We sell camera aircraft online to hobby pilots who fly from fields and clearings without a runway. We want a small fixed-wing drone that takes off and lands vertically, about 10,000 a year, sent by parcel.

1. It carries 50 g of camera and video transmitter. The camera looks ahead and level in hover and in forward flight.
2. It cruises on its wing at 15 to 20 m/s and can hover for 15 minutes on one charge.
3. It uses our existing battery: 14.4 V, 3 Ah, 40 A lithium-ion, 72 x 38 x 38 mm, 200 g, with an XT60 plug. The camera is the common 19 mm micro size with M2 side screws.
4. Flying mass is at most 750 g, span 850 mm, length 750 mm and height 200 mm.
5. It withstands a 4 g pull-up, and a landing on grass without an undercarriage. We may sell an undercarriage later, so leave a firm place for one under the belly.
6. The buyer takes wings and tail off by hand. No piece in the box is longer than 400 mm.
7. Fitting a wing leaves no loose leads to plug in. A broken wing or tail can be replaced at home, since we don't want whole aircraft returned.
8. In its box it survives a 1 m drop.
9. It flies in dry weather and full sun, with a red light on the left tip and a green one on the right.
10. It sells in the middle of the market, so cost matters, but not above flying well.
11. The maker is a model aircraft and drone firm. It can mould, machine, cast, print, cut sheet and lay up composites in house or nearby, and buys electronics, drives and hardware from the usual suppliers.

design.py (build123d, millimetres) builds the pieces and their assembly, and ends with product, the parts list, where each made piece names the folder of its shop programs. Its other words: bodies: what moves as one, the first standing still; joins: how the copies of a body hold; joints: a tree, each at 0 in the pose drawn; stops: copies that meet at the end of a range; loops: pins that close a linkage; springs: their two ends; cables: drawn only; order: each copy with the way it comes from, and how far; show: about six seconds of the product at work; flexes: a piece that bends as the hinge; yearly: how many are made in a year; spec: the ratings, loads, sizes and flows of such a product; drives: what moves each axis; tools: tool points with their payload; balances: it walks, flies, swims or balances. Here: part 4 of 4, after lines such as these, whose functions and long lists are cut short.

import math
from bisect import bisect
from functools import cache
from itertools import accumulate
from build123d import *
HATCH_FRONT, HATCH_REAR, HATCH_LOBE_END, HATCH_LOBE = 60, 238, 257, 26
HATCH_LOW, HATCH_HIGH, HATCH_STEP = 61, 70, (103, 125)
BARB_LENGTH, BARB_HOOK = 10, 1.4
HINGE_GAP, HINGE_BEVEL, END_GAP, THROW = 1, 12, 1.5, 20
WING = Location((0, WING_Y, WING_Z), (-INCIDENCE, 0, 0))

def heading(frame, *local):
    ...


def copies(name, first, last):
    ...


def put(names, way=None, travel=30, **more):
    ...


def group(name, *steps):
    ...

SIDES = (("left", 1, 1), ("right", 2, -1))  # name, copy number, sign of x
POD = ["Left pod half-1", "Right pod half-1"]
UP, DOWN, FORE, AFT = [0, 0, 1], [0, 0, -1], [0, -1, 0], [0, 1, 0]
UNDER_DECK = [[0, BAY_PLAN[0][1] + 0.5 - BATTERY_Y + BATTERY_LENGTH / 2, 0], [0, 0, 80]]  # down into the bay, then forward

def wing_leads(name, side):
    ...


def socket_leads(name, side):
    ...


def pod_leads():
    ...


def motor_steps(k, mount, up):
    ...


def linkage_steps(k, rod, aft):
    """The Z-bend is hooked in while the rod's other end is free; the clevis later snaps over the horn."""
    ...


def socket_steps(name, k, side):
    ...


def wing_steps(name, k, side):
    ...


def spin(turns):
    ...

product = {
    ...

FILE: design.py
    # Battery rail: 4S pack, 14.4 V (16.8 V full), 11 A in hover, 12 A with the full 50 g, and 36 A peak, by the pack's 40 A fuse, the XT60 and the power board's shunt. Pulling the XT60 isolates all; a radio switch disarms the motors.
    #   Left and right motors: 25 A speed controller in each nacelle. An 18 AWG pair, soldered to the root board on the bench, plugs into an XT30 on the power board; beyond the wing connector (two blades a pole)
    #   the speed controller's pair plugs onto the wing board by 2 mm bullets, a socket for plus and a pin for minus. Three phases in the loop round the tilt axis.
    #   Rear motor: 25 A speed controller on the controller's case, by an 18 AWG pair with an XT30; three phases inside the boom.
    # Servo rails: two of 5 V 3 A from the power board, each with its own current limit, and a 24 AWG pair with JST PH plugs to each root board.
    #   Left rail, 1.9 A at stall: tilt servo (1.2 A), aileron servo (0.7 A) and light. Right rail, 2.6 A: the same, and the elevator servo by way of the controller.
    #   Each servo, light and speed controller has its own lead and plug. Servo plugs (3 A) have plus in the middle, so that one turned round harms nothing.
    #   Each servo has its own potentiometer; the motors are sensorless; there are no brakes. Motors are pulsed by timers 5 and 8, servos by 2, 3 and 4.
    # Logic rail: 5 V 2 A from the power board's third converter, for camera and video transmitter. Through a diode it feeds the radio receiver (UART), the satellite receiver with compass (UART, I2C)
    #   and the 3.3 V regulator of processor, gyro, barometer and overlay. The micro USB socket under the hatch, for tilt limits and mixing, feeds only these (0.36 A), through a second diode.
    #   A TVS array at that socket guards its data lines.
    #   All JST SH sockets have ground on pin 1, and 5 V or nothing on pin 2, but for the rear speed controller's, the only one of two ways.
    # The tail comes off when the elevator's plug and the three phase bullets are pulled in the bay; all pass through the boom.
    # Plugs on the leads, the radios' whip antennas and the pack's balance lead aren't drawn
    "cables": [*pod_leads(), *(cable for name, _, side in SIDES for cable in socket_leads(name, side) + wing_leads(name, side))],
    "order": [
        put(POD[1]),
        put("Boom socket-1", [1, 0, 0]),
        put(POD[0], [1, 0, 0]),
        put(["Rail-1", "Rail-2"], UP, 80),
        put(["Radio receiver-1", "Video transmitter-1", "Satellite receiver-1"], UP, 80),
        put(["Vent cover-1", "Rear cover-1"], UP),
        put("Belly plate-1", DOWN),
        group("camera", put("Camera housing-1"), put("Camera-1", AFT), put("Camera screw-1", [1, 0, 0], 8), put("Camera screw-2", [-1, 0, 0], 8)),
        put("@camera", FORE),
        group("power", put("Power board-1"), put("Supply socket-1", UP)),
        group("controller", put("Controller case-1"), put("Controller board-1", DOWN), put(copies("Controller screw", 1, 4), DOWN, 12), put("Speed controller-3", UP)),
        put("Battery tray-1", path=UNDER_DECK),
        put("@power", UP, 80),
        put("@controller", UP, 80),
        put(copies("Rail screw", 1, 12), UP, 80),
        *(step for side in SIDES for step in socket_steps(*side)),
        group("elevator", put("Elevator-1"), put("Horn-3", UP), put("Horn retainer-3", DOWN)),
        group("tailplane", put("Tailplane-1"), put("Tail stiffener-1", DOWN), put("@elevator", AFT), put("Elevator hinge-1", DOWN)),
        group("elevator linkage", *linkage_steps(3, "Elevator rod-1", AFT)),
        group("fin", put("Fin foot-1"), put("Fin-1", UP)),
        group("rear motor", *motor_steps(3, "Motor saddle-1", UP)),
        group(
            "tail",
            put("Lower tail fitting-1"),
            put("Skid-1", DOWN),
            put("@tailplane", UP),
            put("Boom-1", UP),
            put("Grommet-1", UP, 10),
            put("Upper tail fitting-1", UP),
            put("@elevator linkage", UP),
            put(["Servo screw-1", "Servo screw-2"], UP, 15),
            put("@fin", UP),
            put(["Tail screw-1", "Tail screw-2"], DOWN),
            put("@rear motor", UP),
            put("Saddle cap-1", DOWN),
            put(["Clamp screw-1", "Clamp screw-2"], DOWN, 15),
        ),
        put("Collar-1", AFT),
        put("@tail", AFT, 50),
        put("Spar-1", [1, 0, 0], 240),
        *(step for side in SIDES for step in wing_steps(*side)),
        *(put(f"@{name} wing", [side, 0, 0], 160, aside={f"Wing latch-{k}": heading(WING, 0, -BARB_HOOK - 0.2, 0)}) for name, k, side in SIDES),
        put(["Propeller CW-1", "Propeller CCW-1", "Propeller CCW-2"], UP),
        put(copies("Propeller screw", 1, 6), UP, 12),
        put("Battery-1", path=UNDER_DECK),
        put("Battery strap-1", in_place="wound"),
        put("Battery plug-1", UP, 60),
        group("hatch", put("Hatch-1"), put("Hatch grip-1", UP, 50)),
        put("@hatch", path=[[0, 12, 2], [0, 0, 40]], turn={"at": [0, HATCH_FRONT, HATCH_LOW + 10], "axis": [1, 0, 0], "angle": 14}),
    ],
    "show": [
        {"light": True, "move": {**spin(4), "rear rotor": 1440}, "seconds": 1, "steady": True},
        {"move": {**spin(8), "rear rotor": 2880, "left tilt": 12, "right tilt": -12}, "seconds": 0.8, "steady": True},
        {"move": {**spin(12), "rear rotor": 4320, "left tilt": 45, "right tilt": 45}, "seconds": 1, "steady": True},
        {"move": {**spin(16), "rear rotor": 5040, "left tilt": 90, "right tilt": 90}, "seconds": 1, "steady": True},
        {"move": {**spin(19), "left aileron": THROW, "right aileron": -THROW, "elevator": THROW}, "seconds": 0.7, "steady": True},
        {"move": {**spin(22), "left aileron": -THROW, "right aileron": THROW, "elevator": -THROW}, "seconds": 0.7, "steady": True},
        {"move": {**spin(27), "rear rotor": 6480, "left tilt": 0, "right tilt": 0, "left aileron": 0, "right aileron": 0, "elevator": 0}, "seconds": 1.3, "steady": True},
    ],
    #   It balances at y 174, 23 % of the mean chord, or at 25 % with the tray two holes aft; the neutral point lies near y 200.
    "spec": {"size": [730, 648, 170], "grams": 680, "volts": 14.4, "watts": 160, "run_hours": 0.25},
}
